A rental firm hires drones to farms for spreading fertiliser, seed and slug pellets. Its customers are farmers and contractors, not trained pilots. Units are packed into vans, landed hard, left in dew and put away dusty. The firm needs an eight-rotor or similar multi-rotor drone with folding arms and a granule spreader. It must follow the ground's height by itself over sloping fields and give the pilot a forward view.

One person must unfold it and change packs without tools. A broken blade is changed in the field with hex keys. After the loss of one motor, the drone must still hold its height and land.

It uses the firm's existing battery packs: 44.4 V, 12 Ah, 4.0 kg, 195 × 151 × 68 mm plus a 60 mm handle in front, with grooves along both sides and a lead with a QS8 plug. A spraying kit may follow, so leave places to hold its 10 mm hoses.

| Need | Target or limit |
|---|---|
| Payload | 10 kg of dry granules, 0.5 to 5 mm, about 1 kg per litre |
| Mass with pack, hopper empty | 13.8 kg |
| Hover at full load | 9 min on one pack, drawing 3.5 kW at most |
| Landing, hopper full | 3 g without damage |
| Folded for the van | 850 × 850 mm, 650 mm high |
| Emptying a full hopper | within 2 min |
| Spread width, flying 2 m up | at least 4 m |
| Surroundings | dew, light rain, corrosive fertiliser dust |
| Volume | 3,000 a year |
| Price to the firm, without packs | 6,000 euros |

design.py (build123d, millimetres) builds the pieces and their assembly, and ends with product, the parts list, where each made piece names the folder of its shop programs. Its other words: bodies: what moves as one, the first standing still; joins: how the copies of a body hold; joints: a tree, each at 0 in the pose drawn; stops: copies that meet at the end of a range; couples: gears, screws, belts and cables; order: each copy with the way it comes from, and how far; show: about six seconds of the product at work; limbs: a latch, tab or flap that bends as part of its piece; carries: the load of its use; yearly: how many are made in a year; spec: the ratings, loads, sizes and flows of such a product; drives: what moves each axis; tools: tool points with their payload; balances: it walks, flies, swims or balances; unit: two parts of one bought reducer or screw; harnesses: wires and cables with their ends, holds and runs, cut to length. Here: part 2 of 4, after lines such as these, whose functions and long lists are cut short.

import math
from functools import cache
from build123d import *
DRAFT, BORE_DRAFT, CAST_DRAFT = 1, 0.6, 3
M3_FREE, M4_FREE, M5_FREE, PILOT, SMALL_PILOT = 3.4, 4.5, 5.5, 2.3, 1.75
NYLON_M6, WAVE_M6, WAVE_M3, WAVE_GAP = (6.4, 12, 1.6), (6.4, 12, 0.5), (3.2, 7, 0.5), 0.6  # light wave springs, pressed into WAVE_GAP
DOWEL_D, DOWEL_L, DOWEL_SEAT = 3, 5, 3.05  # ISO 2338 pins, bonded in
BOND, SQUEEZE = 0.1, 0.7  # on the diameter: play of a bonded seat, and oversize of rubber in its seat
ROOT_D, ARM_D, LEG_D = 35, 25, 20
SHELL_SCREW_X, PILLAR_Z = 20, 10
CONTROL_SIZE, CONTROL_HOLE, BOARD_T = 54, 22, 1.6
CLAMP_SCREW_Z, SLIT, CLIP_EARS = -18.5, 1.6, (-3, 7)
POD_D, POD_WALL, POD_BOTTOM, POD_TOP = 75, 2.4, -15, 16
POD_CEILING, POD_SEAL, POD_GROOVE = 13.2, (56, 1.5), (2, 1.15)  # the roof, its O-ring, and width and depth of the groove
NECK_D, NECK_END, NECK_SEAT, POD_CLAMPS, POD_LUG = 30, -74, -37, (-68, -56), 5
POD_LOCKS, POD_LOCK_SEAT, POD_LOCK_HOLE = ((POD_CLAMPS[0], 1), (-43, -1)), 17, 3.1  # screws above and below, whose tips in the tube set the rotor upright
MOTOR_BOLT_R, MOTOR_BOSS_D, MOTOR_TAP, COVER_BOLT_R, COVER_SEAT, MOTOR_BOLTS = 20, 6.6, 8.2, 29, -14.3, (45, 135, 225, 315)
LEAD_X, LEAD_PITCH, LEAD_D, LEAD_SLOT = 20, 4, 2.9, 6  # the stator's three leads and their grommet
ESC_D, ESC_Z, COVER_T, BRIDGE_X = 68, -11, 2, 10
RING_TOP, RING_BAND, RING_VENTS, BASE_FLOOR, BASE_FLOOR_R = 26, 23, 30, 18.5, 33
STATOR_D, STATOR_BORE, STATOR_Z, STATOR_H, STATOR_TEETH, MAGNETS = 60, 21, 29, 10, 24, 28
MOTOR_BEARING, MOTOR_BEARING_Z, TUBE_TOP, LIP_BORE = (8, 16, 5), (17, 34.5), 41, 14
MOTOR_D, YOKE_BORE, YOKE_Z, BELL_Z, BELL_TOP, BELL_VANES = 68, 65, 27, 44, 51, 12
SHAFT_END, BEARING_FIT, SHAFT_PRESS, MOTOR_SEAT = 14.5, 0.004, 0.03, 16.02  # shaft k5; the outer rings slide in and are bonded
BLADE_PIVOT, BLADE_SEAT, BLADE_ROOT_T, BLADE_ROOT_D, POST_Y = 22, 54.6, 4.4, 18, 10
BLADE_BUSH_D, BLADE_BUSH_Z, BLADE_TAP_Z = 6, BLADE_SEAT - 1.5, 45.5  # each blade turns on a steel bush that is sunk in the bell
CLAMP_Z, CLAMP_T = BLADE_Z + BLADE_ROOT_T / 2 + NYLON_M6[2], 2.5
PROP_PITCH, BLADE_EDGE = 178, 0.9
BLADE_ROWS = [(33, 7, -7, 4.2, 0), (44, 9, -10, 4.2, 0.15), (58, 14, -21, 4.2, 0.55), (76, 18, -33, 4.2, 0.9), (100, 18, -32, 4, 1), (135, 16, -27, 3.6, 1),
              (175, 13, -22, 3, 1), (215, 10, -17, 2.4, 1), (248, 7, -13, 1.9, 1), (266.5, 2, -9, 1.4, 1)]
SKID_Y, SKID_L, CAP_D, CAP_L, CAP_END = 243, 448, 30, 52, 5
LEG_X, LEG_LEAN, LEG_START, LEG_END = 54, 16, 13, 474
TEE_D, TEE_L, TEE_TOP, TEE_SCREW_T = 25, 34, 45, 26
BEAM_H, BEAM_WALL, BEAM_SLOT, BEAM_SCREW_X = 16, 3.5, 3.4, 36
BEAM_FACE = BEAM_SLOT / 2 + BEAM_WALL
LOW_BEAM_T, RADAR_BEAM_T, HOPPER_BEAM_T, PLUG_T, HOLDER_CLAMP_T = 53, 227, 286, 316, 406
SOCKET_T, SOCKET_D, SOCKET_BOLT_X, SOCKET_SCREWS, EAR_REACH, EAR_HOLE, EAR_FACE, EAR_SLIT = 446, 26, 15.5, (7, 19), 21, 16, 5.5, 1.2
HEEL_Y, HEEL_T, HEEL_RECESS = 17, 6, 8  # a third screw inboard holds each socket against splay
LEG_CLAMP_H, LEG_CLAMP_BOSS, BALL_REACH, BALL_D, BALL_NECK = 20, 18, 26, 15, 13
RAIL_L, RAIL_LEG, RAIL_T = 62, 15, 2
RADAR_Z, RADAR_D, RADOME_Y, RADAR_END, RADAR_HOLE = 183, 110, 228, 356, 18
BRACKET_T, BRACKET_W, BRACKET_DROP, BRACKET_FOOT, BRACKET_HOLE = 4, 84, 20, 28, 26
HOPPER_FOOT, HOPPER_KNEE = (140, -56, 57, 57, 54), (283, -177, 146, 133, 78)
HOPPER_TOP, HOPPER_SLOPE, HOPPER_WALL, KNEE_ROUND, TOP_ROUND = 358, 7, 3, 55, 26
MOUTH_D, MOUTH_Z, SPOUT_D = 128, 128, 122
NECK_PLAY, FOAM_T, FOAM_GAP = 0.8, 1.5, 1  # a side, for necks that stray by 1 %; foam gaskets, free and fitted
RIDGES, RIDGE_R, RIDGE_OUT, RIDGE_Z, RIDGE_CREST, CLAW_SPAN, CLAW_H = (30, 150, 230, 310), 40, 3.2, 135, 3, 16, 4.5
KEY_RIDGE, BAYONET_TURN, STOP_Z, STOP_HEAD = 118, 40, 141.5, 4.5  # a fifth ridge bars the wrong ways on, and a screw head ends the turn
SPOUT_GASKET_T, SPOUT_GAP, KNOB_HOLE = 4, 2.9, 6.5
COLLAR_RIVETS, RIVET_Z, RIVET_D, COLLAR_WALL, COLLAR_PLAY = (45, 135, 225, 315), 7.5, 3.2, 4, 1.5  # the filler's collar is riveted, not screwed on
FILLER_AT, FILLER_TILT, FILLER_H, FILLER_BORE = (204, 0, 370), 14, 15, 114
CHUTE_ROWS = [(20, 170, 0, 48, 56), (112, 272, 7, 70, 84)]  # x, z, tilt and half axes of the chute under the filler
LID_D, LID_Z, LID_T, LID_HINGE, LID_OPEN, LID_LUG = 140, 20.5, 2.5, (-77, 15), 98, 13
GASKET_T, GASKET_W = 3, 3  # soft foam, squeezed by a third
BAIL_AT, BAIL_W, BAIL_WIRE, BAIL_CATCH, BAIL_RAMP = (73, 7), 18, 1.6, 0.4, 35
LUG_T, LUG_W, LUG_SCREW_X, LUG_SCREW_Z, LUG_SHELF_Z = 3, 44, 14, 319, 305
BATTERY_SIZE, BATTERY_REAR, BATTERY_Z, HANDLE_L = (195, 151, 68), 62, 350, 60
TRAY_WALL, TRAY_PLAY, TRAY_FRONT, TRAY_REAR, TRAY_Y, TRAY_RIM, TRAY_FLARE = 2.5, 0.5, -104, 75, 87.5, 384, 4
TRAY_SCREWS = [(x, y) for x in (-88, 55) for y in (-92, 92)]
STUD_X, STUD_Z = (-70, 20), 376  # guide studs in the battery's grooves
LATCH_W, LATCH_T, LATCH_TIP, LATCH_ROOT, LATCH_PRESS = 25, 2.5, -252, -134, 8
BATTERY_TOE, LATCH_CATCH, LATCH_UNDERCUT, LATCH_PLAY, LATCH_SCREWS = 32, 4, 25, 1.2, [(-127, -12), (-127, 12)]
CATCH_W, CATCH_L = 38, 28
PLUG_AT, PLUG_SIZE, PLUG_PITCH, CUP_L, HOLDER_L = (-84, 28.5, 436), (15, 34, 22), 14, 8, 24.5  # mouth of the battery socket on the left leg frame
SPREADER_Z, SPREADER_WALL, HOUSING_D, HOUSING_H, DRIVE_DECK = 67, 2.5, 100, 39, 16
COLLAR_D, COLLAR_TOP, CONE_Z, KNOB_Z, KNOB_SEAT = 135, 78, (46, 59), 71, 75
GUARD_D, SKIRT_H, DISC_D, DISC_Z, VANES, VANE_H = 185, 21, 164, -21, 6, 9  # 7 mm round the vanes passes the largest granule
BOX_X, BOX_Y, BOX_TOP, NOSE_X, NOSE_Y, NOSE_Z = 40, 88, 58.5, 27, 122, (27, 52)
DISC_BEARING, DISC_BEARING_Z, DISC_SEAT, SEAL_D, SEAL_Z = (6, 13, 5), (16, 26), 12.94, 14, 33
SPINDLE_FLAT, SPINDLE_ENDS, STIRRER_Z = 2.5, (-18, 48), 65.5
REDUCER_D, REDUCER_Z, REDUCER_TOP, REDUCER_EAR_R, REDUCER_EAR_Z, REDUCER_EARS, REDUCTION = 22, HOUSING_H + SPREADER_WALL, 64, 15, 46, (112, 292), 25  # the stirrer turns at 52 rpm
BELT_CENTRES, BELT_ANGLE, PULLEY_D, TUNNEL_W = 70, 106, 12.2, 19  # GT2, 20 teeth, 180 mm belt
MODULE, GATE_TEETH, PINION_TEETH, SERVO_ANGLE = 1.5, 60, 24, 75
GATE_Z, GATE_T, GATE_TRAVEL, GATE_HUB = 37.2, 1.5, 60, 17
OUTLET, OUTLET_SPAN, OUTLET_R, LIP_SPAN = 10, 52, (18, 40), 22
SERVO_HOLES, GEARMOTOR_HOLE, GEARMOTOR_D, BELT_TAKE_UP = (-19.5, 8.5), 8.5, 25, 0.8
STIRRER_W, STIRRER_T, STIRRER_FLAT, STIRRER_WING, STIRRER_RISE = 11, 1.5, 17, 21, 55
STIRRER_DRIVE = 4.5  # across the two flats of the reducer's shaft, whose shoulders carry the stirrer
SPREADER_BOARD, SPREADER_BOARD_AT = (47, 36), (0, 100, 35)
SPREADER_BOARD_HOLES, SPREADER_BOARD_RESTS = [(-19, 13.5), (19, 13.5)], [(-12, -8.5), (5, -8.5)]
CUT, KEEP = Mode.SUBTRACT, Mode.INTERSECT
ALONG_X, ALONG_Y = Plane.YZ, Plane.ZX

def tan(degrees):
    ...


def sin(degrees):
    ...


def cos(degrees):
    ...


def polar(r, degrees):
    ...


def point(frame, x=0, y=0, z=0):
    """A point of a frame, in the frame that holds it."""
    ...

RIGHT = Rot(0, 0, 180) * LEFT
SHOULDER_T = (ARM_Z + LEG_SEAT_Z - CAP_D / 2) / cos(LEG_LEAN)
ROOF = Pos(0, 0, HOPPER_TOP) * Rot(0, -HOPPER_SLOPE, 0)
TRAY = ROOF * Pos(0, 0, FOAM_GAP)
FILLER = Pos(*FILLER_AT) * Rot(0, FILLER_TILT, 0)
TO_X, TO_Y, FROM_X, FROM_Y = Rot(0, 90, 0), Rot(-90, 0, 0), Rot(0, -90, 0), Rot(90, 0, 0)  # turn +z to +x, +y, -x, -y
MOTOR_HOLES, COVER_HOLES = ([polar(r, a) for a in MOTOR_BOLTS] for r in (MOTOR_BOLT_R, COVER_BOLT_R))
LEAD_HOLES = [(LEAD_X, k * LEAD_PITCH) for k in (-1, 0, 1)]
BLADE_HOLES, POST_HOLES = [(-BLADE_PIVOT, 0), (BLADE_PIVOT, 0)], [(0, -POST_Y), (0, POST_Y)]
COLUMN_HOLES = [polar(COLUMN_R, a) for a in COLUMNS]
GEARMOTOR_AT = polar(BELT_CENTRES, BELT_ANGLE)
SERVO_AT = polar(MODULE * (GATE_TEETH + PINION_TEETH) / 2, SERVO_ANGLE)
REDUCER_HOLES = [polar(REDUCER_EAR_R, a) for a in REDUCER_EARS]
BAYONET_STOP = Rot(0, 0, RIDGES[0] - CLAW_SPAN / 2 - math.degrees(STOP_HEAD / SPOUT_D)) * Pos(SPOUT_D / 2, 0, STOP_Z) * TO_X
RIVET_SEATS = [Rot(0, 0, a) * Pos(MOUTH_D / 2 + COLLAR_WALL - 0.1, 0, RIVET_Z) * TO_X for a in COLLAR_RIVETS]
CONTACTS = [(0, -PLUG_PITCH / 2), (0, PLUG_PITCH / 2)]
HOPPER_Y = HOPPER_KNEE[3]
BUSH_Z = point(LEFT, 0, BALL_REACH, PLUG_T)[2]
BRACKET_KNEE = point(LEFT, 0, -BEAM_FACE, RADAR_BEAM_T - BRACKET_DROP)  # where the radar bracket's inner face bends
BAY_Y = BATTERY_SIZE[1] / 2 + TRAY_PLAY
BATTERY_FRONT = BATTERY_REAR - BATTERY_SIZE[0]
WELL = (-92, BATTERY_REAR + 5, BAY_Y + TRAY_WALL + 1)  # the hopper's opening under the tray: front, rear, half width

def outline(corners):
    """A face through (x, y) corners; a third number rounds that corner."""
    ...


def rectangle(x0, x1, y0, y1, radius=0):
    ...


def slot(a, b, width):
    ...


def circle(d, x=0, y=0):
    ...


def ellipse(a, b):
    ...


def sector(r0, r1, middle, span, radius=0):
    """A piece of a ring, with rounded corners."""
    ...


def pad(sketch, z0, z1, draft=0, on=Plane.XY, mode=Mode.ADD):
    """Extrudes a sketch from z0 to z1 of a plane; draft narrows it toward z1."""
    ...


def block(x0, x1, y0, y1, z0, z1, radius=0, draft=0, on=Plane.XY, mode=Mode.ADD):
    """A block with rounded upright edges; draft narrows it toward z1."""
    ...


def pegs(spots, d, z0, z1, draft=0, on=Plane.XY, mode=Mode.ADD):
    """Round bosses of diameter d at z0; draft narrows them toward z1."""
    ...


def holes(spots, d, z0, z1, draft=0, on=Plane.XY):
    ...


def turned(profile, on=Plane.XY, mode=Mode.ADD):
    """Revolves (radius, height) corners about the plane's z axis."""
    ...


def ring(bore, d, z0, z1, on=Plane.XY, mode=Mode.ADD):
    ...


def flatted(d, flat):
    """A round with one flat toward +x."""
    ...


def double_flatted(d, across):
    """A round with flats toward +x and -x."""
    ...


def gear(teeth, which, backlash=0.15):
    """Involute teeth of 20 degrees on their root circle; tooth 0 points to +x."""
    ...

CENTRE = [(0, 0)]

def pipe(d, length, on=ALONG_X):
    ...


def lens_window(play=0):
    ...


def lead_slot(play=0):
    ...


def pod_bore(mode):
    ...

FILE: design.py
def make_pod(lock_hole=3):
    """A cup that opens downward: its roof keeps the speed controller dry."""
    r, inside, neck, dish = POD_D / 2, POD_D / 2 - POD_WALL, NECK_D - 0.4, SHAFT_END - 1
    seal, (groove, sunk) = sum(POD_SEAL), POD_GROOVE
    with BuildPart() as pod:
        turned([(0, POD_BOTTOM), (r - 0.4, POD_BOTTOM, 0.8), (r, 0), (r - 0.5, POD_TOP), (0, POD_TOP)])
        turned([(0, NECK_END), (neck / 2 - 0.6, NECK_END), (neck / 2, NECK_END + 0.6), (neck / 2, -20), (0, -20)], ALONG_X)
        loft([ALONG_X.offset(x) * ellipse(a, neck / 2 - 0.3) for x, a in ((-50, neck / 2 - 0.2), (-28, 18.5))], ruled=True)  # blend from neck to pod
        for side in (1, -1):
            pad(outline([(-60, -13), (-60, 13), (-24, 27.5), (-24, -27.5)]), 0, side * 1.5)  # gusset
        for x in POD_CLAMPS:
            turned([(0, x - 3.5), (neck / 2 - 0.1, x - 3.5), (neck / 2 + 1, x - 2.5), (neck / 2 + 1, x + 2.5), (neck / 2 - 0.1, x + 3.5), (0, x + 3.5)], ALONG_X)
            block(x - 4, x + 4, -POD_LUG - 0.1, POD_LUG + 0.1, -ARM_D / 2, CLAMP_SCREW_Z - 4, 1.5, DRAFT)
        for x, side in POD_LOCKS:
            pegs([(x, 0)], 7.4, side * ARM_D / 2, side * POD_LOCK_SEAT, DRAFT)
            holes([(x, 0)], lock_hole, 0, side * POD_LOCK_SEAT)
        turned([(0, POD_BOTTOM), (inside + 0.2, POD_BOTTOM), (inside - 0.1, POD_CEILING, 1), (0, POD_CEILING)], mode=CUT)
        for a in MOTOR_BOLTS:  # screw columns
            block(COVER_BOLT_R, inside + 1, -0.9, 0.9, POD_CEILING, ESC_Z + BOARD_T, draft=0.6, on=Plane.XY.rotated((0, 0, a)))
        pegs(COVER_HOLES, 6.2, POD_CEILING, ESC_Z + BOARD_T, 0.6)
        holes(COVER_HOLES, PILOT + 0.1, ESC_Z + BOARD_T, 2, BORE_DRAFT)
        pegs(CENTRE, MOTOR_BEARING[1] + 4, POD_CEILING, dish - 2, DRAFT)  # dish under the shaft's end
        holes(CENTRE, MOTOR_BEARING[1], POD_TOP, dish, DRAFT)
        holes(MOTOR_HOLES, MOTOR_BOSS_D + 0.3, POD_TOP, POD_CEILING, CAST_DRAFT)
        pad(lead_slot(1.5), POD_TOP, POD_CEILING, DRAFT, mode=CUT)
        ring(seal - groove, seal + groove, POD_TOP - sunk, POD_TOP, mode=CUT)
        pod_bore(CUT)
        block(NECK_END - 1, NECK_SEAT - 12, -SLIT / 2, SLIT / 2, -10, -ARM_D, draft=-0.6, mode=CUT)
        holes([(CLAMP_SCREW_Z, x) for x in POD_CLAMPS], M3_FREE, -8, 8, on=ALONG_Y)
        pad(lens_window(), 27, r + 1, on=ALONG_X, mode=CUT)
    return pod.part


def make_lens():
    with BuildPart() as lens:
        ring(POD_D - 2 * POD_WALL + 0.6, POD_D + 0.6, POD_BOTTOM, POD_TOP)
        pad(lens_window(BOND), 0, POD_D, on=ALONG_X, mode=KEEP)
    return lens.part


def make_pod_cover():
    r, spigot, under = POD_D / 2 - 1, POD_D / 2 - POD_WALL, POD_BOTTOM - COVER_T
    with BuildPart() as cover:
        turned([(0, under), (r - 2.8, under), (r - 2.5, under - 1.5), (r - 1.2, under - 1.5), (r, POD_BOTTOM), (spigot, POD_BOTTOM), (spigot - 0.3, POD_BOTTOM + 1.5), (spigot - 1.7, POD_BOTTOM + 1.5), (spigot - 2, POD_BOTTOM), (0, POD_BOTTOM)])
        pegs(COVER_HOLES, 9.8, POD_BOTTOM, COVER_SEAT + 1.6, CAST_DRAFT)
        pegs(COVER_HOLES, 7, POD_BOTTOM, ESC_Z, CAST_DRAFT)
        block(-r, 2 - r, -4.4, 4.4, POD_BOTTOM, under + 0.8, draft=2)  # land for the gate
        for y in range(-14, 15, 7):  # cooling ribs
            x = math.sqrt(24 ** 2 - y ** 2)
            pad(slot((-x, y), (x, y), 2.4), under, under - 1.5, 8)
        holes(COVER_HOLES, 6.4, under, COVER_SEAT, CAST_DRAFT)  # the heads are sunk, out of the storage hook's way
        holes(COVER_HOLES, M3_FREE + 0.2, COVER_SEAT, ESC_Z, CAST_DRAFT)
        holes([(-30.5, 0)], 3, under, POD_BOTTOM, -2)  # drain
    return cover.part


# Motors
def make_motor_base(stock=0):
    """The red vented ring, whose shut floor sheds water through the vents, with the bearing tube; stock is left on the seats of the casting."""
    seat, lip, neck = MOTOR_SEAT / 2, MOTOR_BEARING_Z[1] + MOTOR_BEARING[2], STATOR_BORE / 2 - 0.02
    inside = [(LIP_BORE / 2 - stock, TUBE_TOP), (seat - stock, POD_TOP)] if stock else [(LIP_BORE / 2, TUBE_TOP), (LIP_BORE / 2, lip), (seat, lip), (seat, POD_TOP + 0.4), (seat + 0.4, POD_TOP)]
    outside = [(neck + stock + 0.4, STATOR_Z), (neck + stock, TUBE_TOP)] if stock else [(neck, STATOR_Z), (neck, TUBE_TOP - 0.5), (neck - 0.5, TUBE_TOP)]
    with BuildPart() as base:
        turned([(BASE_FLOOR_R - 0.2, POD_TOP), (BASE_FLOOR_R, BASE_FLOOR), (12.4, BASE_FLOOR, 1), (12, STATOR_Z), *outside, *inside])
        turned([(BASE_FLOOR_R + 0.9, RING_BAND), (36.4, RING_BAND), (35.6, RING_TOP), (BASE_FLOOR_R + 1.1, RING_TOP)])
        block(-36.4, -34.5, -4.4, 4.4, RING_BAND, RING_BAND + 1.5, draft=1.5)  # land for the gate
        foot = block(32, 36.25, -1, 1, BASE_FLOOR, POD_TOP, draft=2, mode=Mode.PRIVATE)
        bar = loft([Pos(0, 0, BASE_FLOOR) * rectangle(33.05, 36.25, -1, 1), Pos(0, 0, RING_BAND) * rectangle(33.8, 36.35, -1.2, 1.2)], ruled=True, mode=Mode.PRIVATE)
        gusset = loft([Pos(0, 0, BASE_FLOOR) * rectangle(30.5, 34, -0.9, 0.9), Pos(0, 0, RING_BAND) * rectangle(33.5, 34, -0.7, 0.7)], ruled=True, mode=Mode.PRIVATE)
        with PolarLocations(0, RING_VENTS):
            add([foot, bar, gusset])
        pegs(MOTOR_HOLES, MOTOR_BOSS_D, BASE_FLOOR, POD_CEILING + MOTOR_TAP + 3.2, CAST_DRAFT)
        pegs(MOTOR_HOLES, MOTOR_BOSS_D, POD_TOP, POD_CEILING, CAST_DRAFT)  # pilots through the pod's roof: the screws tighten on metal
        if not stock:
            holes(MOTOR_HOLES, 3, POD_CEILING, POD_CEILING + MOTOR_TAP)
            holes(MOTOR_HOLES, 2.5, POD_CEILING, POD_CEILING + MOTOR_TAP + 1)
        pad(lead_slot(), POD_TOP, BASE_FLOOR, -CAST_DRAFT, mode=CUT)
    return base.part


def make_lead_grommet():
    with BuildPart() as grommet:
        pad(lead_slot(3), BASE_FLOOR, BASE_FLOOR + 1.5)
        pad(lead_slot(SQUEEZE), BASE_FLOOR, POD_TOP - 1)
        holes(LEAD_HOLES, LEAD_D - 0.3, POD_CEILING, RING_BAND)
    return grommet.part


BELL_NOSE, BELL_SPIGOT = MOTOR_BEARING_Z[1] + MOTOR_BEARING[2], YOKE_BORE - 0.04


def bell_outlets(mode):
    """The fan draws air in at the red ring, up through the stator, and throws it out here."""
    for k in range(BELL_VANES):
        loft([Pos(0, 0, z) * sector(28 - t, 30.3 + t, 360 / BELL_VANES * (k + 0.5), 20 + 4 * t) for z, t in ((BELL_Z + 1, 0.3), (BELL_TOP, 0))], ruled=True, mode=mode)


def make_bell(stock=0):
    """With its magnet ring and shaft it is balanced by drilling the rim"""
    r, spigot, roof, nose = MOTOR_D / 2, BELL_SPIGOT / 2, BELL_TOP - 2, BELL_NOSE
    with BuildPart() as bell:
        turned([(0, nose), (5.1, nose), (5.3, nose + 2.5), (6.6, nose + 2.5), (7, roof, 1), (28.5, roof, 1), (30.6, BELL_Z + 2.5), (31, nose), (spigot + stock / 2, nose), (spigot + stock, BELL_Z - stock),
                (r, BELL_Z - stock), (r - 0.08, BELL_Z + 2.5), (r - 1.2, BELL_Z + 3), (r - 1.4, BELL_Z + 4.6), (r - 3.4, BELL_TOP, 1), (0, BELL_TOP)])
        block(-6, 6, r - 0.25, r + 1, BELL_Z - 1, BELL_TOP, draft=-1.5, mode=CUT)  # land for the gate
        for k in range(BELL_VANES):  # fan vanes
            pad(slot(*[polar(reach, 360 / BELL_VANES * k) for reach in (13, 26)], 1.9), roof, nose + 4 if k % 6 else BLADE_TAP_Z, CAST_DRAFT)
        bell_outlets(CUT)
        pegs(BLADE_HOLES, NYLON_M6[1], BELL_TOP, BLADE_SEAT, CAST_DRAFT)
        pegs(BLADE_HOLES, 8.4, roof, BLADE_TAP_Z, CAST_DRAFT)
        pegs(POST_HOLES, 7, BELL_TOP, CLAMP_Z, 2)
        if stock:
            holes(CENTRE, MOTOR_BEARING[0] - 2 * stock, nose, BELL_TOP, CAST_DRAFT)
        else:
            holes(CENTRE, MOTOR_BEARING[0], nose, BELL_TOP)
            holes(BLADE_HOLES, 4, BLADE_TAP_Z, BLADE_SEAT)
            holes(BLADE_HOLES, BLADE_BUSH_D, BLADE_BUSH_Z, BLADE_SEAT)
            holes(POST_HOLES, 2.5, nose, CLAMP_Z)
            holes(POST_HOLES, 3, CLAMP_Z - 8, CLAMP_Z)
    return bell.part


def motor_shaft_profile():
    r, seat, clip, nose = (MOTOR_BEARING[0] + BEARING_FIT) / 2, (MOTOR_BEARING[0] + SHAFT_PRESS) / 2, MOTOR_BEARING_Z[0], MOTOR_BEARING_Z[1] + MOTOR_BEARING[2]
    return [(r - 0.5, SHAFT_END), (r, SHAFT_END + 0.5), (r, clip - 0.8), (3, clip - 0.8), (3, clip), (r, clip), (r, nose + 0.5), (seat, nose + 1), (seat, BELL_TOP), (5, BELL_TOP), (5, BELL_TOP + 1.5)]


def make_motor_shaft():
    with BuildPart() as shaft:  # groove for a DIN 6799 clip of 6
        turned([(0, SHAFT_END), *motor_shaft_profile(), (0, BELL_TOP + 1.5)])
    return shaft.part


SPACER = (MOTOR_BEARING[0] + 0.1, 10, MOTOR_BEARING_Z[1] - MOTOR_BEARING_Z[0] - MOTOR_BEARING[2])
BLADE_BUSH = (4.1, BLADE_BUSH_D - 0.04, CLAMP_Z - BLADE_BUSH_Z)


def make_bearing_spacer():
    """Between the inner rings: the shaft is pressed in without load on the balls."""
    with BuildPart() as spacer:
        ring(SPACER[0], SPACER[1], 0, SPACER[2])
    return spacer.part


def make_blade_bush():
    with BuildPart() as bush:
        ring(BLADE_BUSH[0], BLADE_BUSH[1], 0, BLADE_BUSH[2])
    return bush.part


def blade_clamp_plan():
    with BuildSketch() as plan:
        add(slot(*BLADE_HOLES, BLADE_ROOT_D))
        add(slot(*POST_HOLES, 11))
        fillet([v for v in plan.vertices() if abs(v.X) < 6 and abs(abs(v.Y) - BLADE_ROOT_D / 2) < 0.01], 0.9)
    return plan.sketch


def make_blade_clamp():
    with BuildPart() as clamp:
        pad(blade_clamp_plan(), 0, CLAMP_T)
        holes(BLADE_HOLES, 4.2, 0, CLAMP_T)
        holes(POST_HOLES, M3_FREE, 0, CLAMP_T)
    return clamp.part


def chord_line(row, share):
    """(y, z) on a blade's camber line, from its leading edge (0) to its trailing edge (1)."""
    r, lead, trail, _, twist = row
    y = lead + (trail - lead) * share
    return y, twist * (y * PROP_PITCH / (2 * math.pi * r) + 0.12 * (lead - trail) * share * (1 - share))


def airfoil(row):
    fullness = {0: 0, 0.06: 0.55, 0.28: 1, 0.6: 0.72, 1: 0}
    skins = [[(y, z + side * (BLADE_EDGE + (row[3] - BLADE_EDGE) * full) / 2) for share, full in fullness.items() for y, z in [chord_line(row, share)]] for side in (1, -1)]
    with BuildSketch(ALONG_X.offset(row[0] - BLADE_PIVOT)) as section:
        with BuildLine():
            add(Edge.make_spline([Vector(p) for p in skins[0]], parameters=[s ** 0.7 for s in fullness]))
            Line(skins[0][-1], skins[1][-1])
            add(Edge.make_spline([Vector(p) for p in skins[1]], parameters=[s ** 0.7 for s in fullness]))
            Line(skins[1][0], skins[0][0])
        make_face()
    return section.sketch


@cache
def make_blade_ccw():
    neck = BLADE_ROWS[0][0] - BLADE_PIVOT + 2
    with BuildPart() as blade:
        loft([airfoil(row) for row in BLADE_ROWS])
        with BuildSketch(Plane.XY.offset(-BLADE_ROOT_T / 2)):
            Circle(BLADE_ROOT_D / 2)
            add(outline([(0, -BLADE_ROOT_D / 2), (neck, -8, 0.5), (neck, 8, 0.5), (0, BLADE_ROOT_D / 2)]))
            Circle(BLADE_BUSH_D / 2 + 0.1, mode=CUT)
        extrude(amount=BLADE_ROOT_T)
    return blade.part


def make_blade_cw():
    with BuildPart() as blade:
        add(make_blade_ccw())
        mirror(about=Plane.XZ, mode=Mode.REPLACE)
    return blade.part


# Landing gear
def make_leg():
    with BuildPart() as leg:
        pipe(LEG_D, LEG_END - LEG_START, Plane.XY)
        holes([(TEE_SCREW_T - LEG_START, 0)], M3_FREE, -LEG_D, LEG_D, on=ALONG_Y)
        holes([(HOPPER_BEAM_T - LEG_START, 0)], DOWEL_D, 0, LEG_D, on=ALONG_Y)
    return leg.part


def make_skid():
    with BuildPart() as skid:
        pipe(LEG_D, SKID_L)
    return skid.part


def make_skid_cap():
    r, bore, mouth = CAP_D / 2, LEG_D / 2 - 0.25, CAP_END - CAP_L
    with BuildPart() as cap:
        turned([(0, 0), (bore, 0), (bore, mouth + 1), (bore + 0.6, mouth), (r - 2.5, mouth), (r, mouth + 5), (r, mouth + 18), (r - 0.8, mouth + 21), (r - 0.8, -12), (r, -9), (r, CAP_END, 4),
                (7, CAP_END), (6, CAP_END - 2), (0, CAP_END - 2)])
    return cap.part


def make_tee():
    with BuildPart() as tee:
        pegs(CENTRE, TEE_D, -TEE_L / 2, TEE_L / 2, on=ALONG_X)
        pegs(CENTRE, TEE_D - 0.4, 0, TEE_TOP)
        for side in (1, -1):
            pad(outline([(11, -TEE_L / 2 + 0.2), (TEE_TOP - 5, -11), (TEE_TOP - 5, 11), (11, TEE_L / 2 - 0.2)]), 0, side * 2, on=ALONG_Y)  # gussets
            pegs([(TEE_SCREW_T, 0)], 8.5, side * 10.5, side * (TEE_D / 2), DRAFT, ALONG_Y)
        for end in (-TEE_L, TEE_L):
            holes(CENTRE, LEG_D + BOND, 0, end, -BORE_DRAFT, ALONG_X)
        holes(CENTRE, LEG_D - 2.4, 0, LEG_START, -BORE_DRAFT)
        holes(CENTRE, LEG_D + BOND, LEG_START, TEE_TOP, -BORE_DRAFT)
        holes([(TEE_SCREW_T, 0)], M3_FREE, -TEE_D, TEE_D, on=ALONG_Y)
    return tee.part


def make_cross_beam():
    """A band round both legs, which two screws pinch; the hopper's lug enters its slot."""
    legs = [(-LEG_X, 0), (LEG_X, 0)]
    with BuildPart() as beam:
        for end in (BEAM_H / 2, -BEAM_H / 2):
            pegs(legs, SOCKET_D, 0, end, DRAFT)
            block(-LEG_X, LEG_X, -BEAM_FACE, BEAM_FACE, 0, end, draft=0.6)
        for end in (BEAM_H / 2, -BEAM_H / 2):
            holes(legs, LEG_D, 0, end, -0.6)
            block(-LEG_X, LEG_X, -BEAM_SLOT / 2, BEAM_SLOT / 2, 0, end, draft=-0.6, mode=CUT)
        holes([(0, x) for x in (-BEAM_SCREW_X, 0, BEAM_SCREW_X)], M3_FREE, -LEG_D, LEG_D, on=ALONG_Y)
        holes([(0, x) for x, _ in legs], DOWEL_SEAT, 0, LEG_D, on=ALONG_Y)  # the two beams under the hopper's load are pinned to the legs
    return beam.part


def collar_section(*lobes):
    """A ring for a leg, with its ears toward -y."""
    with BuildSketch() as section:
        Circle(SOCKET_D / 2)
        add([rectangle(-EAR_FACE, EAR_FACE, -EAR_REACH, 0, 1.5), *lobes])
        Circle(LEG_D / 2, mode=CUT)
    return section.sketch


def leg_socket_section():
    return collar_section(rectangle(-SOCKET_BOLT_X - 4.5, SOCKET_BOLT_X + 4.5, -5, 8.5, 4), rectangle(-5, 5, 0, HEEL_Y + 5, 3))


def leg_clamp_section():
    return collar_section(rectangle(0, LEG_CLAMP_BOSS, -6.5, 6.5, 1))


def slit_ears(heights):
    block(EAR_SLIT - SLIT / 2, EAR_SLIT + SLIT / 2, -EAR_REACH, 0, -SOCKET_T, SOCKET_T, mode=CUT)
    holes([(-EAR_HOLE, z) for z in heights], M3_FREE, 1, EAR_FACE, on=ALONG_X)
    holes([(-EAR_HOLE, z) for z in heights], 3, -EAR_FACE, 1, on=ALONG_X)


SOCKET_TOP = Plane(Pos(0, 0, SHOULDER_T - SOCKET_T) * Rot(LEG_LEAN, 0, 0))


def make_leg_socket():
    bolts = [(-SOCKET_BOLT_X, 0), (SOCKET_BOLT_X, 0)]
    with BuildPart() as socket:
        pad(leg_socket_section(), 0, SHOULDER_T - SOCKET_T + 10)
        split(bisect_by=SOCKET_TOP, keep=Keep.BOTTOM)
        slit_ears(SOCKET_SCREWS)
        holes(bolts, 4, 0, -10, on=SOCKET_TOP)
        holes(bolts, 3.3, 0, -12, on=SOCKET_TOP)
        holes([(0, HEEL_Y)], M4_FREE, 0, -HEEL_T, on=SOCKET_TOP)
        holes([(0, HEEL_Y)], HEEL_RECESS, -HEEL_T, -SOCKET_T, on=SOCKET_TOP)
    return socket.part


def make_leg_clamp():
    with BuildPart() as clamp:
        pad(leg_clamp_section(), -LEG_CLAMP_H / 2, LEG_CLAMP_H / 2)
        slit_ears([0])
        holes(CENTRE, 5, 0, LEG_CLAMP_BOSS, on=ALONG_X)
    return clamp.part


def make_hose_clip():
    with BuildPart() as clip:
        with BuildSketch():
            add([slot((0, 0), (10, 0), 7), circle(15, 15, 0)])
            add([circle(M3_FREE), circle(10, 15, 0), rectangle(15, 25, -3.5, 3.5)], mode=CUT)
        extrude(amount=3)
    return clip.part


def make_rail():
    with BuildPart() as rail:
        pad(outline([(0, 0), (RAIL_LEG, 0), (RAIL_LEG, RAIL_T), (RAIL_T, RAIL_T), (RAIL_T, RAIL_LEG), (0, RAIL_LEG)]), -RAIL_L / 2, RAIL_L / 2, on=ALONG_X)
        holes([(x, RAIL_LEG / 2) for x in (-SHELL_SCREW_X, SHELL_SCREW_X)], M3_FREE, 0, RAIL_T)
    return rail.part


PLUG_SHANK, PLUG_NOSE, TOMMY_Z = 7.5, 13, 16


def plug_profile():
    """From the thread's tip to the nose; the neck bears in the plane of the hopper's wall, and the head snaps in behind it."""
    wall, neck, r = BALL_REACH - LEG_CLAMP_BOSS, BALL_NECK / 2, BALL_D / 2
    return [(2, -PLUG_SHANK), (2.5, 0.5 - PLUG_SHANK), (2.5, -1.5), (1.9, -1.5), (1.9, 0), (4.5, 0), (neck, 2), (neck, wall + 3.5), (r, wall + 4.5), (r, wall + 5), (3, wall + PLUG_NOSE)]


def make_hopper_plug():
    with BuildPart() as plug:
        profile = plug_profile()
        turned([(0, profile[0][1]), *profile, (0, profile[-1][1])])
        holes([(0, TOMMY_Z)], 3, -BALL_D, BALL_D, on=ALONG_X)  # for the bar that tightens it
    return plug.part


def bent_strip(corners, thickness, radius):
    """The edge of a bent sheet: its left face runs through the corners, and radius is that inside each bend."""
    ways = [(Vector(b) - Vector(a)).normalized() for a, b in zip(corners, corners[1:])]
    rights = [Vector(w.Y, -w.X) for w in ways]
    near, far = [corners[0]], [tuple(Vector(corners[0]) + rights[0] * thickness)[:2]]
    for corner, a, b in zip(corners[1:], rights, rights[1:]):
        left = a.cross(b).Z > 0
        near.append((*corner, radius + thickness * (not left)))
        far.append((*tuple(Vector(corner) + (a + b) * (thickness / (1 + a.dot(b))))[:2], radius + thickness * left))
    return outline(near + [corners[-1], tuple(Vector(corners[-1]) + rights[-1] * thickness)[:2]] + far[::-1])


BRACKET_RISE, BRACKET_TAB = BRACKET_KNEE[2] - RADAR_Z, BRACKET_DROP + BEAM_H / 2
RADAR_HOLES = [(x, y) for x in (-RADAR_HOLE, RADAR_HOLE) for y in (-RADAR_HOLE, RADAR_HOLE)]


def make_radar_bracket():
    """In the radar's frame: the plate lies under z = 0, and its tab leans with the legs."""
    knee = (BRACKET_RISE, -BRACKET_T)
    tab = Plane(Pos(0, *knee) * Rot(-LEG_LEAN, 0, 0))
    with BuildPart() as bracket:
        pad(bent_strip([(knee[0] + BRACKET_TAB * cos(LEG_LEAN), knee[1] - BRACKET_TAB * sin(LEG_LEAN)), knee, (-BRACKET_FOOT, knee[1])], BRACKET_T, BRACKET_T), -BRACKET_W / 2, BRACKET_W / 2, on=ALONG_X)
        holes(RADAR_HOLES, M3_FREE, -BRACKET_T, 0)
        holes(CENTRE, BRACKET_HOLE, -BRACKET_T, 0)
        holes([(-BEAM_SCREW_X, BRACKET_DROP), (BEAM_SCREW_X, BRACKET_DROP)], M3_FREE, 0, BRACKET_T, on=tab)
    return bracket.part


LUG_TIP = point(RIGHT, 0, -LUG_T / 2, HOPPER_BEAM_T - BEAM_H / 2)[1:]
LUG_CORNERS = [(HOPPER_Y + LUG_T, LUG_SCREW_Z + 8), (HOPPER_Y + LUG_T, LUG_SHELF_Z), (LUG_TIP[0] - (LUG_SHELF_Z - LUG_TIP[1]) * tan(LEG_LEAN), LUG_SHELF_Z), tuple(LUG_TIP)]
LUG_HOLES = [(LUG_SCREW_Z, -LUG_SCREW_X), (LUG_SCREW_Z, LUG_SCREW_X)]


def make_hopper_lug():
    with BuildPart() as lug:
        pad(bent_strip(LUG_CORNERS, LUG_T, LUG_T), -LUG_W / 2, LUG_W / 2, on=ALONG_X)
        holes(LUG_HOLES, M4_FREE, HOPPER_Y, HOPPER_Y + LUG_T, on=ALONG_Y)
        holes(CENTRE, M3_FREE, -LUG_T, LUG_T, on=Plane(RIGHT * Pos(0, 0, HOPPER_BEAM_T) * TO_Y))
    return lug.part


# Hopper
@cache
def hopper_form(inset, mouth=MOUTH_Z):
    """The hopper as a solid, inset from its skin: a funnel, an upright belt under a sloping roof, and the filler's chute."""
    (z0, *foot), (z1, *knee) = HOPPER_FOOT, HOPPER_KNEE
    lean = math.atan2(knee[2] - foot[2], z1 - z0) + 0.1
    lift = inset * math.tan(lean / 2)
    plan = lambda x0, x1, y, r: rectangle(x0 + inset, x1 - inset, inset - y, y - inset, r - inset)
    with BuildPart() as form:
        loft([Pos(0, 0, z0 + lift) * plan(*foot), Pos(0, 0, z1 + lift) * plan(*knee), Pos(0, 0, HOPPER_TOP + 50) * plan(*knee)], ruled=True)
        split(bisect_by=Plane(ROOF).offset(-inset), keep=Keep.BOTTOM)
        fillet([e for e in form.edges() if abs(e.center().Z - z1 - lift) < 0.01], KNEE_ROUND - inset)
        fillet(form.faces().sort_by(Axis.Z)[-1].edges(), TOP_ROUND - inset)
        chute = [Pos(x, 0, z) * Rot(0, tilt, 0) * ellipse(a - 1.3 * inset, b - inset) for x, z, tilt, a, b in CHUTE_ROWS]
        loft([*chute, FILLER * circle(MOUTH_D - 2 * inset)])
        fillet(form.edges(Select.NEW), 6 + inset)
        ridge, half = RIDGE_R - inset, RIDGE_CREST / 2 - inset * tan(22.5)
        pegs(CENTRE, MOUTH_D - 2 * inset, 0, FILLER_H - inset, on=Plane(FILLER))
        pegs(CENTRE, SPOUT_D - 2 * inset, mouth, z0 + 22)
        for a in (*RIDGES, KEY_RIDGE):
            turned([(0, -half - 3), (ridge - 3, -half - 3), (ridge, -half), (ridge, half), (ridge - 3, half + 3), (0, half + 3)], Plane((*polar(SPOUT_D / 2 + RIDGE_OUT - RIDGE_R, a), RIDGE_Z)))
    return form.part


BUSH_HOLES, BUSH_D, STOP_HOLE, ROOF_HOLES = [(BUSH_Z, -LEG_X), (BUSH_Z, LEG_X)], 20, 2.6, {6: TRAY_SCREWS, 5: LATCH_SCREWS}


def make_hopper():
    with BuildPart() as hopper:
        add(hopper_form(0))
        add(hopper_form(HOPPER_WALL, MOUTH_Z - 1), mode=CUT)
        holes(CENTRE, FILLER_BORE, FILLER_H - 4, FILLER_H + 1, on=Plane(FILLER))
        block(WELL[0], WELL[1], -WELL[2], WELL[2], -4, 1, 4, on=Plane(ROOF), mode=CUT)
        for d, spots in ROOF_HOLES.items():
            holes(spots, d, -4, 1, on=Plane(ROOF))
        for at in RIVET_SEATS:
            holes(CENTRE, RIVET_D + 0.1, -8, 0, on=Plane(FILLER * at))
        holes(CENTRE, STOP_HOLE, -6, 1, on=Plane(BAYONET_STOP))
        holes(BUSH_HOLES, BUSH_D, -HOPPER_Y - 1, -HOPPER_Y + 5, on=ALONG_Y)
        holes(LUG_HOLES, M4_FREE, HOPPER_Y - 5, HOPPER_Y + 1, on=ALONG_Y)
        holes([(SPREADER_Z + KNOB_Z, 0)], KNOB_HOLE, SPOUT_D / 2 - 5, SPOUT_D / 2 + 1, on=ALONG_Y)  # the knob's tip locks the bayonet here
    return hopper.part


def make_hopper_bush():
    """A blind grommet with a lip on each side of the wall; its throat grips the plug's neck."""
    throat, room, r, wall = (BALL_NECK - SQUEEZE / 2) / 2, BALL_D / 2 + 1, (BUSH_D + SQUEEZE) / 2, -HOPPER_WALL
    with BuildPart() as bush:
        turned([(0, -17), (room - 2, -17), (room, -10), (room, wall - 1.5), (throat, wall - 0.5), (throat, 0), (room, 2.5), (14, 2.5, 1.5), (14, 0), (r, 0), (r, wall), (r + 1.2, wall), (r + 1.2, wall - 1),
                (r, -10), (r - 2.2, -19, 2), (0, -19)])
    return bush.part


COLLAR_LIP = FILLER_H + FOAM_GAP + 2.5


def make_neck_gasket():
    with BuildPart() as gasket:
        ring(FILLER_BORE + 2, MOUTH_D - 1, 0, FOAM_T)
    return gasket.part


def make_spout_gasket():
    with BuildPart() as gasket:
        ring(SPOUT_D - 2 * HOPPER_WALL - 0.5, SPOUT_D + 0.5, 0, SPOUT_GASKET_T)
    return gasket.part


def make_tray_gasket():
    with BuildPart() as gasket:
        for out, mode in ((7, Mode.ADD), (0.5, CUT)):
            block(WELL[0] - out, WELL[1] + out, -WELL[2] - out, WELL[2] + out, 0, FOAM_T, 4 + out, mode=mode)
    return gasket.part


def make_filler_collar(drilled=True):
    r, seat, (x, z) = MOUTH_D / 2, FILLER_H + FOAM_GAP, LID_HINGE
    with BuildPart() as collar:
        turned([(r + COLLAR_PLAY + 0.2, 2), (r + COLLAR_WALL, 2), (r + COLLAR_WALL - 0.3, COLLAR_LIP, 1), (FILLER_BORE / 2, COLLAR_LIP), (FILLER_BORE / 2, seat), (r + COLLAR_PLAY, seat)])
        for a in COLLAR_RIVETS:  # the neck lies on four pads, and bows between them as its size strays
            loft([Pos(0, 0, h) * sector(r + t, r + COLLAR_PLAY + 0.5, a, span) for h, t, span in ((seat, 0, 9), (4, 0.12, 8.6), (2.2, COLLAR_PLAY, 8.4))], ruled=True)
        for at in RIVET_SEATS * drilled:
            holes(CENTRE, RIVET_D + 0.1, -5, 1, on=Plane(at))
        for y in (-LID_LUG, LID_LUG):
            block(x - 4.5, -r - 1.5, y - 2, y + 2, 2, z + 4, 1, DRAFT)
        for y in (-5, 5):
            block(r + 2, BAIL_AT[0] + 3.5, y - 2, y + 2, 2, BAIL_AT[1] + 3.5, 1, DRAFT)
        holes([(z, x)], 3.2, -20, 20, on=ALONG_Y)
        holes([BAIL_AT[::-1]], BAIL_WIRE + 0.2, -10, 10, on=ALONG_Y)
    return collar.part


def make_lid():
    r, top, wire, (x, z) = LID_D / 2, LID_Z + LID_T, BAIL_AT[0], LID_HINGE
    with BuildPart() as lid:
        turned([(0, LID_Z + 4), (36, LID_Z + 4), (42, LID_Z), (r, LID_Z), (r - 0.3, top, 1.2), (43, top), (37, top + 4, 3), (0, top + 4)])
        block(x - 4, -r + 4, 2.4 - LID_LUG, LID_LUG - 2.4, LID_Z, top, 1)
        for y in (4.4 - LID_LUG, LID_LUG - 4.4):
            block(x - 4, x + 4, y - 2, y + 2, LID_Z, z - 4, 1, 0.6)
        tip = wire + 2 + LID_T / tan(BAIL_RAMP)  # the bail draws the lid down by the ramp of this tab
        pad(outline([(LID_Z, r - 4), (top, r - 4), (top, wire + 2), (LID_Z, tip), (LID_Z - 1, tip - 0.2), (LID_Z - 1, tip - 2), (LID_Z, tip - 3)]), -5, 5, on=ALONG_Y)
        pad(outline([(top, wire + 0.3), (top + BAIL_CATCH, wire + 1.1), (top, wire + 2)]), -4, 4, on=ALONG_Y)  # the bail springs over this ridge, and lies between it and the stop
        pad(outline([(top, wire - 2.6), (top + 1.2, wire - 2.4), (top + 1.2, wire - 1.1), (top, wire - 0.9)]), -4, 4, on=ALONG_Y)
        holes([(z, x)], 3.2, -20, 20, on=ALONG_Y)
    return lid.part


def make_lid_gasket():
    with BuildPart() as gasket:
        ring(FILLER_BORE + 2, FILLER_BORE + 2 + 2 * GASKET_W, 0, GASKET_T)
    return gasket.part


BAIL_REACH, BAIL_BEND, BAIL_GAP = LID_Z + LID_T + BAIL_WIRE / 2 - BAIL_AT[1], 2.4, 3


def make_bail():
    y = BAIL_W / 2 + 1
    with BuildPart() as bail:
        with BuildLine() as path:
            FilletPolyline((0, BAIL_GAP / 2, 0), (0, y, 0), (0, y, BAIL_REACH), (0, -y, BAIL_REACH), (0, -y, 0), (0, -BAIL_GAP / 2, 0), radius=BAIL_BEND)
        sweep(ALONG_Y.offset(BAIL_GAP / 2) * circle(BAIL_WIRE), path.wire())
    return bail.part

def make_battery_tray():
    roof, y, mouth = Plane(TRAY), BAY_Y + TRAY_WALL, TRAY_FRONT + 4
    throat = mouth + TRAY_FLARE / tan(30)
    with BuildPart() as well:
        block(WELL[0] + 3, BATTERY_REAR + TRAY_WALL, -y, y, BATTERY_Z - TRAY_WALL, TRAY_RIM, 3, -0.6)
        split(bisect_by=roof.offset(1), keep=Keep.BOTTOM)
    with BuildPart() as fence:
        block(throat - 3, BATTERY_REAR + TRAY_WALL + 0.8, -y - 0.8, y + 0.8, BATTERY_Z - 10, TRAY_RIM, 3, 0.6)
        pad(outline([(mouth, -y - TRAY_FLARE - 1), (throat + 1, -y - 0.4), (throat + 1, y + 0.4), (mouth, y + TRAY_FLARE + 1)]), BATTERY_Z - 10, TRAY_RIM, 0.6)
        split(bisect_by=roof.offset(1))
    with BuildPart() as tray:
        block(TRAY_FRONT, TRAY_REAR, -TRAY_Y, TRAY_Y, 0, TRAY_WALL, 8, 9, roof)
        block(LATCH_ROOT + 1, TRAY_FRONT + 5, -27, 27, 0, TRAY_WALL, 3, 9, roof)
        pegs(TRAY_SCREWS, 14, 0, TRAY_WALL, 9, roof)
        add([well.part, fence.part])
        block(TRAY_FRONT - 20, BATTERY_REAR, -BAY_Y, BAY_Y, BATTERY_Z, TRAY_RIM + 1, 0.4, -0.6, mode=CUT)
        pad(outline([(2 * mouth - throat, -BAY_Y - 2 * TRAY_FLARE), (throat + 1, 0.6 - BAY_Y), (throat + 1, BAY_Y - 0.6), (2 * mouth - throat, BAY_Y + 2 * TRAY_FLARE)]), BATTERY_Z, TRAY_RIM + 1, -0.6, mode=CUT)  # the mouth centres the pack
        holes(TRAY_SCREWS, M4_FREE, -1, 4, on=roof)
        holes(LATCH_SCREWS, M3_FREE, -1, 4, on=roof)
        holes([(STUD_Z, x) for x in STUD_X], M3_FREE, -TRAY_Y, TRAY_Y, on=ALONG_Y)
    return tray.part


LATCH_TOP, CATCH_TIP = TRAY_WALL + LATCH_T, point(TRAY.inverse(), BATTERY_FRONT - BATTERY_TOE + LATCH_CATCH * tan(LATCH_UNDERCUT) - LATCH_PLAY, 0, BATTERY_Z + LATCH_CATCH)
CATCH_X = CATCH_TIP[0] - (CATCH_TIP[2] - LATCH_TOP) * tan(LATCH_UNDERCUT + HOPPER_SLOPE)
CATCH_SCREWS = [(CATCH_X - x, side * (CATCH_W / 2 - 4)) for x in (6, CATCH_L - 5) for side in (-1, 1)]


def make_battery_latch():
    """In the tray's frame: a foot, a spring that carries the catch, and a tongue that a thumb presses down."""
    z, top = TRAY_WALL, LATCH_TOP
    with BuildPart() as latch:
        block(CATCH_X - CATCH_L, LATCH_ROOT + 14, -CATCH_W / 2, CATCH_W / 2, z, top, 3)
        block(LATCH_TIP, CATCH_X, -LATCH_W / 2, LATCH_W / 2, z, top, 3)
        pegs(CATCH_SCREWS, 5, z, z - 2, DRAFT)
        block(LATCH_TIP + 12, LATCH_TIP + 17, -4.5, 4.5, z, top, 1, mode=CUT)
        holes(CATCH_SCREWS, SMALL_PILOT, z - 2, top)
        holes(LATCH_SCREWS, M3_FREE, z, top)
        holes(LATCH_SCREWS, 6.72, top, top - 2, 45)
    return latch.part


def make_battery_catch():
    """Its face overhangs the battery's toe, so that a pull on the pack doesn't bend the latch open; its back is the lead-in."""
    x, _, tip = CATCH_TIP
    face = lambda length, y, width: [Pos(0, y, LATCH_TOP) * rectangle(CATCH_X - length, CATCH_X, -width / 2, width / 2), Pos(0, y, tip) * rectangle(x - 2, x, 0.2 - width / 2, width / 2 - 0.2)]
    with BuildPart() as catch:
        block(CATCH_X - CATCH_L, CATCH_X, -CATCH_W / 2, CATCH_W / 2, LATCH_TOP, LATCH_TOP + LATCH_T, 3, DRAFT)
        loft(face(3, 0, 22), ruled=True)
        for y in (-8, 0, 8):
            loft(face(20, y, 2.2), ruled=True)
        holes(CATCH_SCREWS, 2.4, LATCH_TOP, tip)
    return catch.part


def make_socket_holder():
    """Along z from the mouth of the QS8 socket, 34 x 15, which stops on the rear wall; the tab is screwed to a leg clamp."""
    tab, back, x, y = HOLDER_CLAMP_T - PLUG_AT[2], LEG_CLAMP_BOSS - PLUG_AT[1], PLUG_SIZE[0] / 2, PLUG_SIZE[1] / 2
    with BuildPart() as holder:
        block(back, -back, -y - 3, y + 3, 0, HOLDER_L, 4, 0.6)
        block(back, back + 3.4, tab - 7, 1 - y, 0, -LEG_X - PLUG_AT[0] + 8, 1, 0.6)
        block(back - 3, back + 1, tab + LEG_CLAMP_H / 2, -y, 0, -LEG_X - PLUG_AT[0] + 8, 0.5, 0.6)  # this ledge lies on the clamp, against turning
        block(-x - 0.3, x + 0.3, -y - 0.3, y + 0.3, 0, PLUG_SIZE[2], 1.5, 0.6, mode=CUT)
        pad(slot(*CONTACTS, 12), HOLDER_L - 3, HOLDER_L, mode=CUT)
        holes([(tab, -LEG_X - PLUG_AT[0])], M5_FREE, back - 1, back + 5, on=ALONG_X)
    return holder.part


# Spreader
def side_box(inset, z0, z1, draft, mode=Mode.ADD):
    block(inset - BOX_X, BOX_X - inset, 12, BOX_Y - inset, z0, z1, 10 - inset, draft, mode=mode)


def nose_box(inset, z1, mode=Mode.ADD):
    block(inset - NOSE_X, NOSE_X - inset, BOX_Y - 12, NOSE_Y - inset, HOUSING_H, z1, 5 - inset, DRAFT, mode=mode)


def outlet(margin=0, radius=0):
    """The outlet with the room for its lip."""
    return sector(OUTLET_R[0] - margin, OUTLET_R[1] + margin, OUTLET + LIP_SPAN / 2, OUTLET_SPAN + LIP_SPAN + 5 * margin, radius)


DUCT_RIBS = (OUTLET - OUTLET_SPAN / 2 - 8, OUTLET + OUTLET_SPAN / 2 + LIP_SPAN + 7)


def make_spreader_housing():
    w, top, deck = SPREADER_WALL, HOUSING_H, DRIVE_DECK + SPREADER_WALL
    (sx, sy), (mx, my), (dx, dy) = SERVO_AT, GEARMOTOR_AT, polar(BELT_TAKE_UP, BELT_ANGLE)
    board, rests = ([(SPREADER_BOARD_AT[0] + x, SPREADER_BOARD_AT[1] + y) for x, y in posts] for posts in (SPREADER_BOARD_HOLES, SPREADER_BOARD_RESTS))
    with BuildPart() as drive_room:
        side_box(w, top, deck, 0.6)
        nose_box(w, NOSE_Z[0] + w)
        holes(CENTRE, HOUSING_D, deck, top, 0.6)
    with BuildPart() as housing:
        side_box(0, top, 0, 0.6)
        nose_box(0, NOSE_Z[0])
        side_box(w + 0.3, 0, DRIVE_DECK, 0.6, CUT)
        pegs(CENTRE, HOUSING_D, top, 0, 0.6)
        add(drive_room.part, mode=CUT)
        pegs(COLUMN_HOLES, 8.8, top, 0, 0.6)
        for end in (0, top):
            holes(CENTRE, HOUSING_D - 2 * w - 0.8, DRIVE_DECK, end, -0.6)
        pad(slot((0, 0), polar(HOUSING_D / 2, BELT_ANGLE), TUNNEL_W + 2 * w), deck, 0, 0.6)  # belt tunnel
        for end in (0, GATE_Z - 0.1):  # a duct leads the granules down, apart from the gears and the electrics
            for a in (*DUCT_RIBS, BELT_ANGLE + 120):
                block(9, HOUSING_D / 2 - 1, -1.3, 1.3, DRIVE_DECK, end, draft=0.6, on=Plane.XY.rotated((0, 0, a)))
            loft([Pos(0, 0, z) * sector(OUTLET_R[1] + 0.5 + t, OUTLET_R[1] + 3 - t, sum(DUCT_RIBS) / 2, DUCT_RIBS[1] - DUCT_RIBS[0]) for z, t in ((DRIVE_DECK, 0), (end, 0.25))], ruled=True)
        turned([(0, deck), (10.3, deck), (10, GATE_Z), (GATE_HUB / 2, GATE_Z), (GATE_HUB / 2, top), (0, top)])
        pad(slot((0, 0), GEARMOTOR_AT, TUNNEL_W), 0, DRIVE_DECK, 0.6, mode=CUT)
        holes(CENTRE, DISC_BEARING[1] - 1.5, 0, top)
        holes(CENTRE, DISC_SEAT, 0, DISC_BEARING_Z[0] + DISC_BEARING[2])
        holes(CENTRE, DISC_SEAT, DISC_BEARING_Z[1], top)
        holes(CENTRE, DISC_BEARING[1] + 0.3, DISC_BEARING_Z[1] + DISC_BEARING[2], top)
        holes(CENTRE, SEAL_D - 0.1, SEAL_Z, top, -BORE_DRAFT)
        holes([SERVO_AT], MODULE * (PINION_TEETH + 2) + 2, GATE_Z - 2.5, top, -DRAFT)  # the pinion reaches the gate here
        pegs([(sx + x, sy) for x in SERVO_HOLES], 5, DRIVE_DECK, DRIVE_DECK - 2.5, DRAFT)
        block(sx - 17.3, sx + 6.3, sy - 6.3, sy + 6.3, DRIVE_DECK - 3, deck, mode=CUT)
        block(sx - 1, sx + 4, sy, sy + 13, DRIVE_DECK, deck, 1.5, mode=CUT)  # the servo's lead comes up here
        holes([(sx + x, sy) for x in SERVO_HOLES], SMALL_PILOT, DRIVE_DECK - 3, deck)
        for x, width in ((0, 7.2), (-GEARMOTOR_HOLE, 3.2), (GEARMOTOR_HOLE, 3.2)):  # the motor slides to tighten the belt
            pad(slot((mx + x - dx, my - dy), (mx + x + dx, my + dy), width), DRIVE_DECK, deck, mode=CUT)
        for end in (0, top):
            holes(COLUMN_HOLES, M3_FREE - 0.1, DRIVE_DECK, end, -BORE_DRAFT)
        pegs(board, 5, NOSE_Z[0] + 1, SPREADER_BOARD_AT[2], DRAFT)
        pegs(rests, 2.6, NOSE_Z[0] + 1, SPREADER_BOARD_AT[2], DRAFT)  # they take the push on the plugs
        holes(board, SMALL_PILOT, NOSE_Z[0] + 2, SPREADER_BOARD_AT[2])
        holes([(top, 0)], 8, NOSE_Y - 5, NOSE_Y + 1, on=ALONG_Y)
    return housing.part


def claws(z, mode=Mode.ADD):
    """The four claws that hang on the hopper's ridges, or the windows under them."""
    taper = (z - CLAW_Z) * tan(DRAFT)
    for a in RIDGES:
        loft([Pos(0, 0, h) * sector(SPOUT_D / 2 + NECK_PLAY + t, COLLAR_BORE / 2 + 0.3 - t, a, CLAW_SPAN - 2 * t) for h, t in ((CLAW_Z, 0), (z, taper))], ruled=True, mode=mode)


CLAW_Z, COLLAR_BORE = RIDGE_Z + RIDGE_CREST / 2 + RIDGE_OUT - NECK_PLAY - SPREADER_Z, SPOUT_D + 2 * (RIDGE_OUT + NECK_PLAY)
SPOUT_SEAT = MOUTH_Z - SPREADER_Z - SPOUT_GAP


def make_throat(knob_hole=5):
    w, z, r, spout = SPREADER_WALL, HOUSING_H, HOUSING_D / 2, SPOUT_D / 2
    seat, bore = SPOUT_SEAT, COLLAR_BORE / 2
    with BuildPart() as throat:
        side_box(0, z, BOX_TOP, DRAFT)
        block(-BOX_X, BOX_X, 12, math.sqrt((COLLAR_D / 2) ** 2 - BOX_X ** 2), z, BOX_TOP, draft=-0.6)  # under the cone its walls lean the other way
        nose_box(0, NOSE_Z[1])
        side_box(w, z, BOX_TOP - w, DRAFT, CUT)
        nose_box(w, NOSE_Z[1] - w, CUT)
        turned([(0, z), (r, z), (r + 0.1, CONE_Z[0]), (COLLAR_D / 2 - 0.3, CONE_Z[1]), (COLLAR_D / 2, COLLAR_TOP), (0, COLLAR_TOP)])
        pegs(COLUMN_HOLES, 8.2, z, CONE_Z[1] - 4, -DRAFT)
        pegs([(KNOB_Z, 0)], 11, bore, KNOB_SEAT, DRAFT, ALONG_Y)
        turned([(0, z + w), (OUTLET_R[1] + 7, z + w), (r - 1.8, CONE_Z[0] + 2), (spout - 3.6, seat - 2.6), (spout - 3.4, seat), (spout + 0.5, seat),
                (bore, seat + 2.4), (bore + 0.2, COLLAR_TOP - 0.8), (bore + 1, COLLAR_TOP), (0, COLLAR_TOP)], mode=CUT)
        claws(CLAW_Z + CLAW_H)
        claws(CONE_Z[0], CUT)
        pad(outlet(radius=2), z, z + w, mode=CUT)
        pegs(REDUCER_HOLES, 5.4, z + w, REDUCER_EAR_Z, DRAFT)
        holes(REDUCER_HOLES, SMALL_PILOT, z + 1.5, REDUCER_EAR_Z)
        holes(CENTRE, DISC_BEARING[0] + 0.6, z, z + w)
        holes(COLUMN_HOLES, 4, z, z + 4)
        holes(COLUMN_HOLES, 3.8, z, z + 9, DRAFT)
        holes([(KNOB_Z, 0)], knob_hole, MOUTH_D / 2 - 1, MOUTH_D, on=ALONG_Y)
        holes([(z, 0)], 8, NOSE_Y - 5, NOSE_Y + 1, on=ALONG_Y)
    return throat.part


def make_outlet_lip():
    """A roof with a soft blade at the closing edge: a granule that the gate catches bends it, and the gate shuts under it"""
    edge, z = OUTLET + OUTLET_SPAN / 2, REDUCER_Z
    with BuildPart() as lip:
        pad(sector(OUTLET_R[0] - 4, OUTLET_R[1] + 5, edge + LIP_SPAN / 2 + 8, LIP_SPAN + 16), z, z + 2)
        block(OUTLET_R[0] + 0.1, OUTLET_R[1] - 0.2, 0, 1.2, z, HOUSING_H - 0.2, on=Plane.XY.rotated((0, 0, edge)))
    return lip.part


def make_disc_guard():
    w, r = SPREADER_WALL, GUARD_D / 2
    with BuildPart() as guard:
        turned([(r - w - 0.2, -w), (r, -w), (r - 0.3, -SKIRT_H), (r - w + 0.1, -SKIRT_H)])
        pad(sector(r - 10, r + 10, -25, 200), -SKIRT_H - 1, 0, -DRAFT, mode=KEEP)  # the skirt shields the tail and the radar
        turned([(0, -w), (r, -w), (r - 0.04, 0, 2), (0, 0)])
        pad(sector(TUNNEL_W / 2 + w - 0.2, OUTLET_R[1] + 1, sum(DUCT_RIBS) / 2, DUCT_RIBS[1] - DUCT_RIBS[0], 1), -w, 0, mode=CUT)
        holes([polar(OUTLET_R[1], a) for a in (78, 180, 280)], 6, -w, 0)  # dust that creeps past the gate falls out here
        holes(CENTRE, DISC_BEARING[0] + 0.6, -w, 0)
        holes(COLUMN_HOLES, M3_FREE, -w, 0)
    return guard.part


def make_disc():
    top = DISC_Z + SPREADER_WALL
    with BuildPart() as disc:
        turned([(0, DISC_Z), (DISC_D / 2, DISC_Z), (DISC_D / 2 - 0.04, top), (6.2, top, 1.5), (5.9, -4), (0, -4)])
        for k in range(VANES):
            block(5, DISC_D / 2 - 1, -1.1, 1.1, top, top + VANE_H, draft=DRAFT, on=Plane.XY.rotated((0, 0, 360 / VANES * k)))
        pad(flatted(DISC_BEARING[0] + 0.05, SPINDLE_FLAT + 0.03), SPINDLE_ENDS[0], 0, mode=CUT)
        holes(CENTRE, M3_FREE, DISC_Z, 0)
    return disc.part


SPINDLE_D, SPINDLE_GROOVE, SPINDLE_TAP = DISC_BEARING[0] + BEARING_FIT, DISC_BEARING_Z[1] + DISC_BEARING[2], 9


def make_spindle():
    r, (low, high) = SPINDLE_D / 2, SPINDLE_ENDS
    with BuildPart() as spindle:
        turned([(0, low), (r - 0.3, low), (r, low + 0.3), (r, high - 0.3), (r - 0.3, high), (0, high)])
        ring(5, 8, SPINDLE_GROOVE, SPINDLE_GROOVE + 0.8, mode=CUT)  # for a DIN 6799 clip of 5
        for z0, z1 in ((low, DRIVE_DECK - 1), (REDUCER_Z, high)):
            block(SPINDLE_FLAT, 5, -5, 5, z0, z1, mode=CUT)
        holes(CENTRE, 3, low, low + SPINDLE_TAP)
        holes(CENTRE, 2.5, low, low + SPINDLE_TAP + 1.5)
    return spindle.part


def make_gate():
    step = 360 / GATE_TEETH
    with BuildPart() as gate:
        pad(gear(GATE_TEETH, range(-round(GATE_TRAVEL / step) - 1, 2)).rotate(Axis.Z, SERVO_ANGLE), 0, GATE_T)
        pad(sector(*OUTLET_R, OUTLET, OUTLET_SPAN, 2), 0, GATE_T, mode=CUT)
        holes(CENTRE, GATE_HUB + 0.25, 0, GATE_T)
    return gate.part


SERVO_TOP, SERVO_SPLINE = 36.5, (5, 4.4, 25)  # top of the servo's output, and tip, root and teeth of its 25T spline


def spline_section():
    tip, root, teeth = SERVO_SPLINE
    return outline([polar((root if k % 2 else tip) / 2, 180 / teeth * k) for k in range(2 * teeth)])


def make_gate_pinion():
    with BuildPart() as pinion:
        pad(gear(PINION_TEETH, range(PINION_TEETH)).rotate(Axis.Z, SERVO_ANGLE + 180 + 180 / PINION_TEETH), GATE_Z - 1.5, GATE_Z + GATE_T)
        pegs(CENTRE, 9.5, GATE_Z, SERVO_TOP - 3.5, DRAFT)
        pad(spline_section(), SERVO_TOP - 4, SERVO_TOP, mode=CUT)
        holes(CENTRE, 2.7, SERVO_TOP, HOUSING_H)
    return pinion.part


def stirrer_hole():
    return double_flatted(DISC_BEARING[0] + 0.15, STIRRER_DRIVE + 0.15)


def make_stirrer():
    tip = (STIRRER_FLAT + STIRRER_WING * cos(STIRRER_RISE), STIRRER_T + STIRRER_WING * sin(STIRRER_RISE))
    with BuildPart() as stirrer:
        pad(bent_strip([(-tip[0], tip[1]), (-STIRRER_FLAT, STIRRER_T), (STIRRER_FLAT, STIRRER_T), tip], STIRRER_T, STIRRER_T), -STIRRER_W / 2, STIRRER_W / 2, on=ALONG_X)
        pad(stirrer_hole(), 0, STIRRER_T, mode=CUT)
    return stirrer.part


def make_cable_boot():
    with BuildPart() as boot:
        turned([(2.5, -4.4), (5.2, -4.4), (5.2, -2.7), (4 + SQUEEZE / 2, -2.7), (4 + SQUEEZE / 2, 0), (5.5, 0), (3.5, 14), (2.5, 14)])
    return boot.part


# Boards, bare, and the nets of their plugs from pin 1 on
LINK_NETS = ("+5V", "+5V", "VSENSE", "TLM", "CANH", "CANL", "GND", "GND")
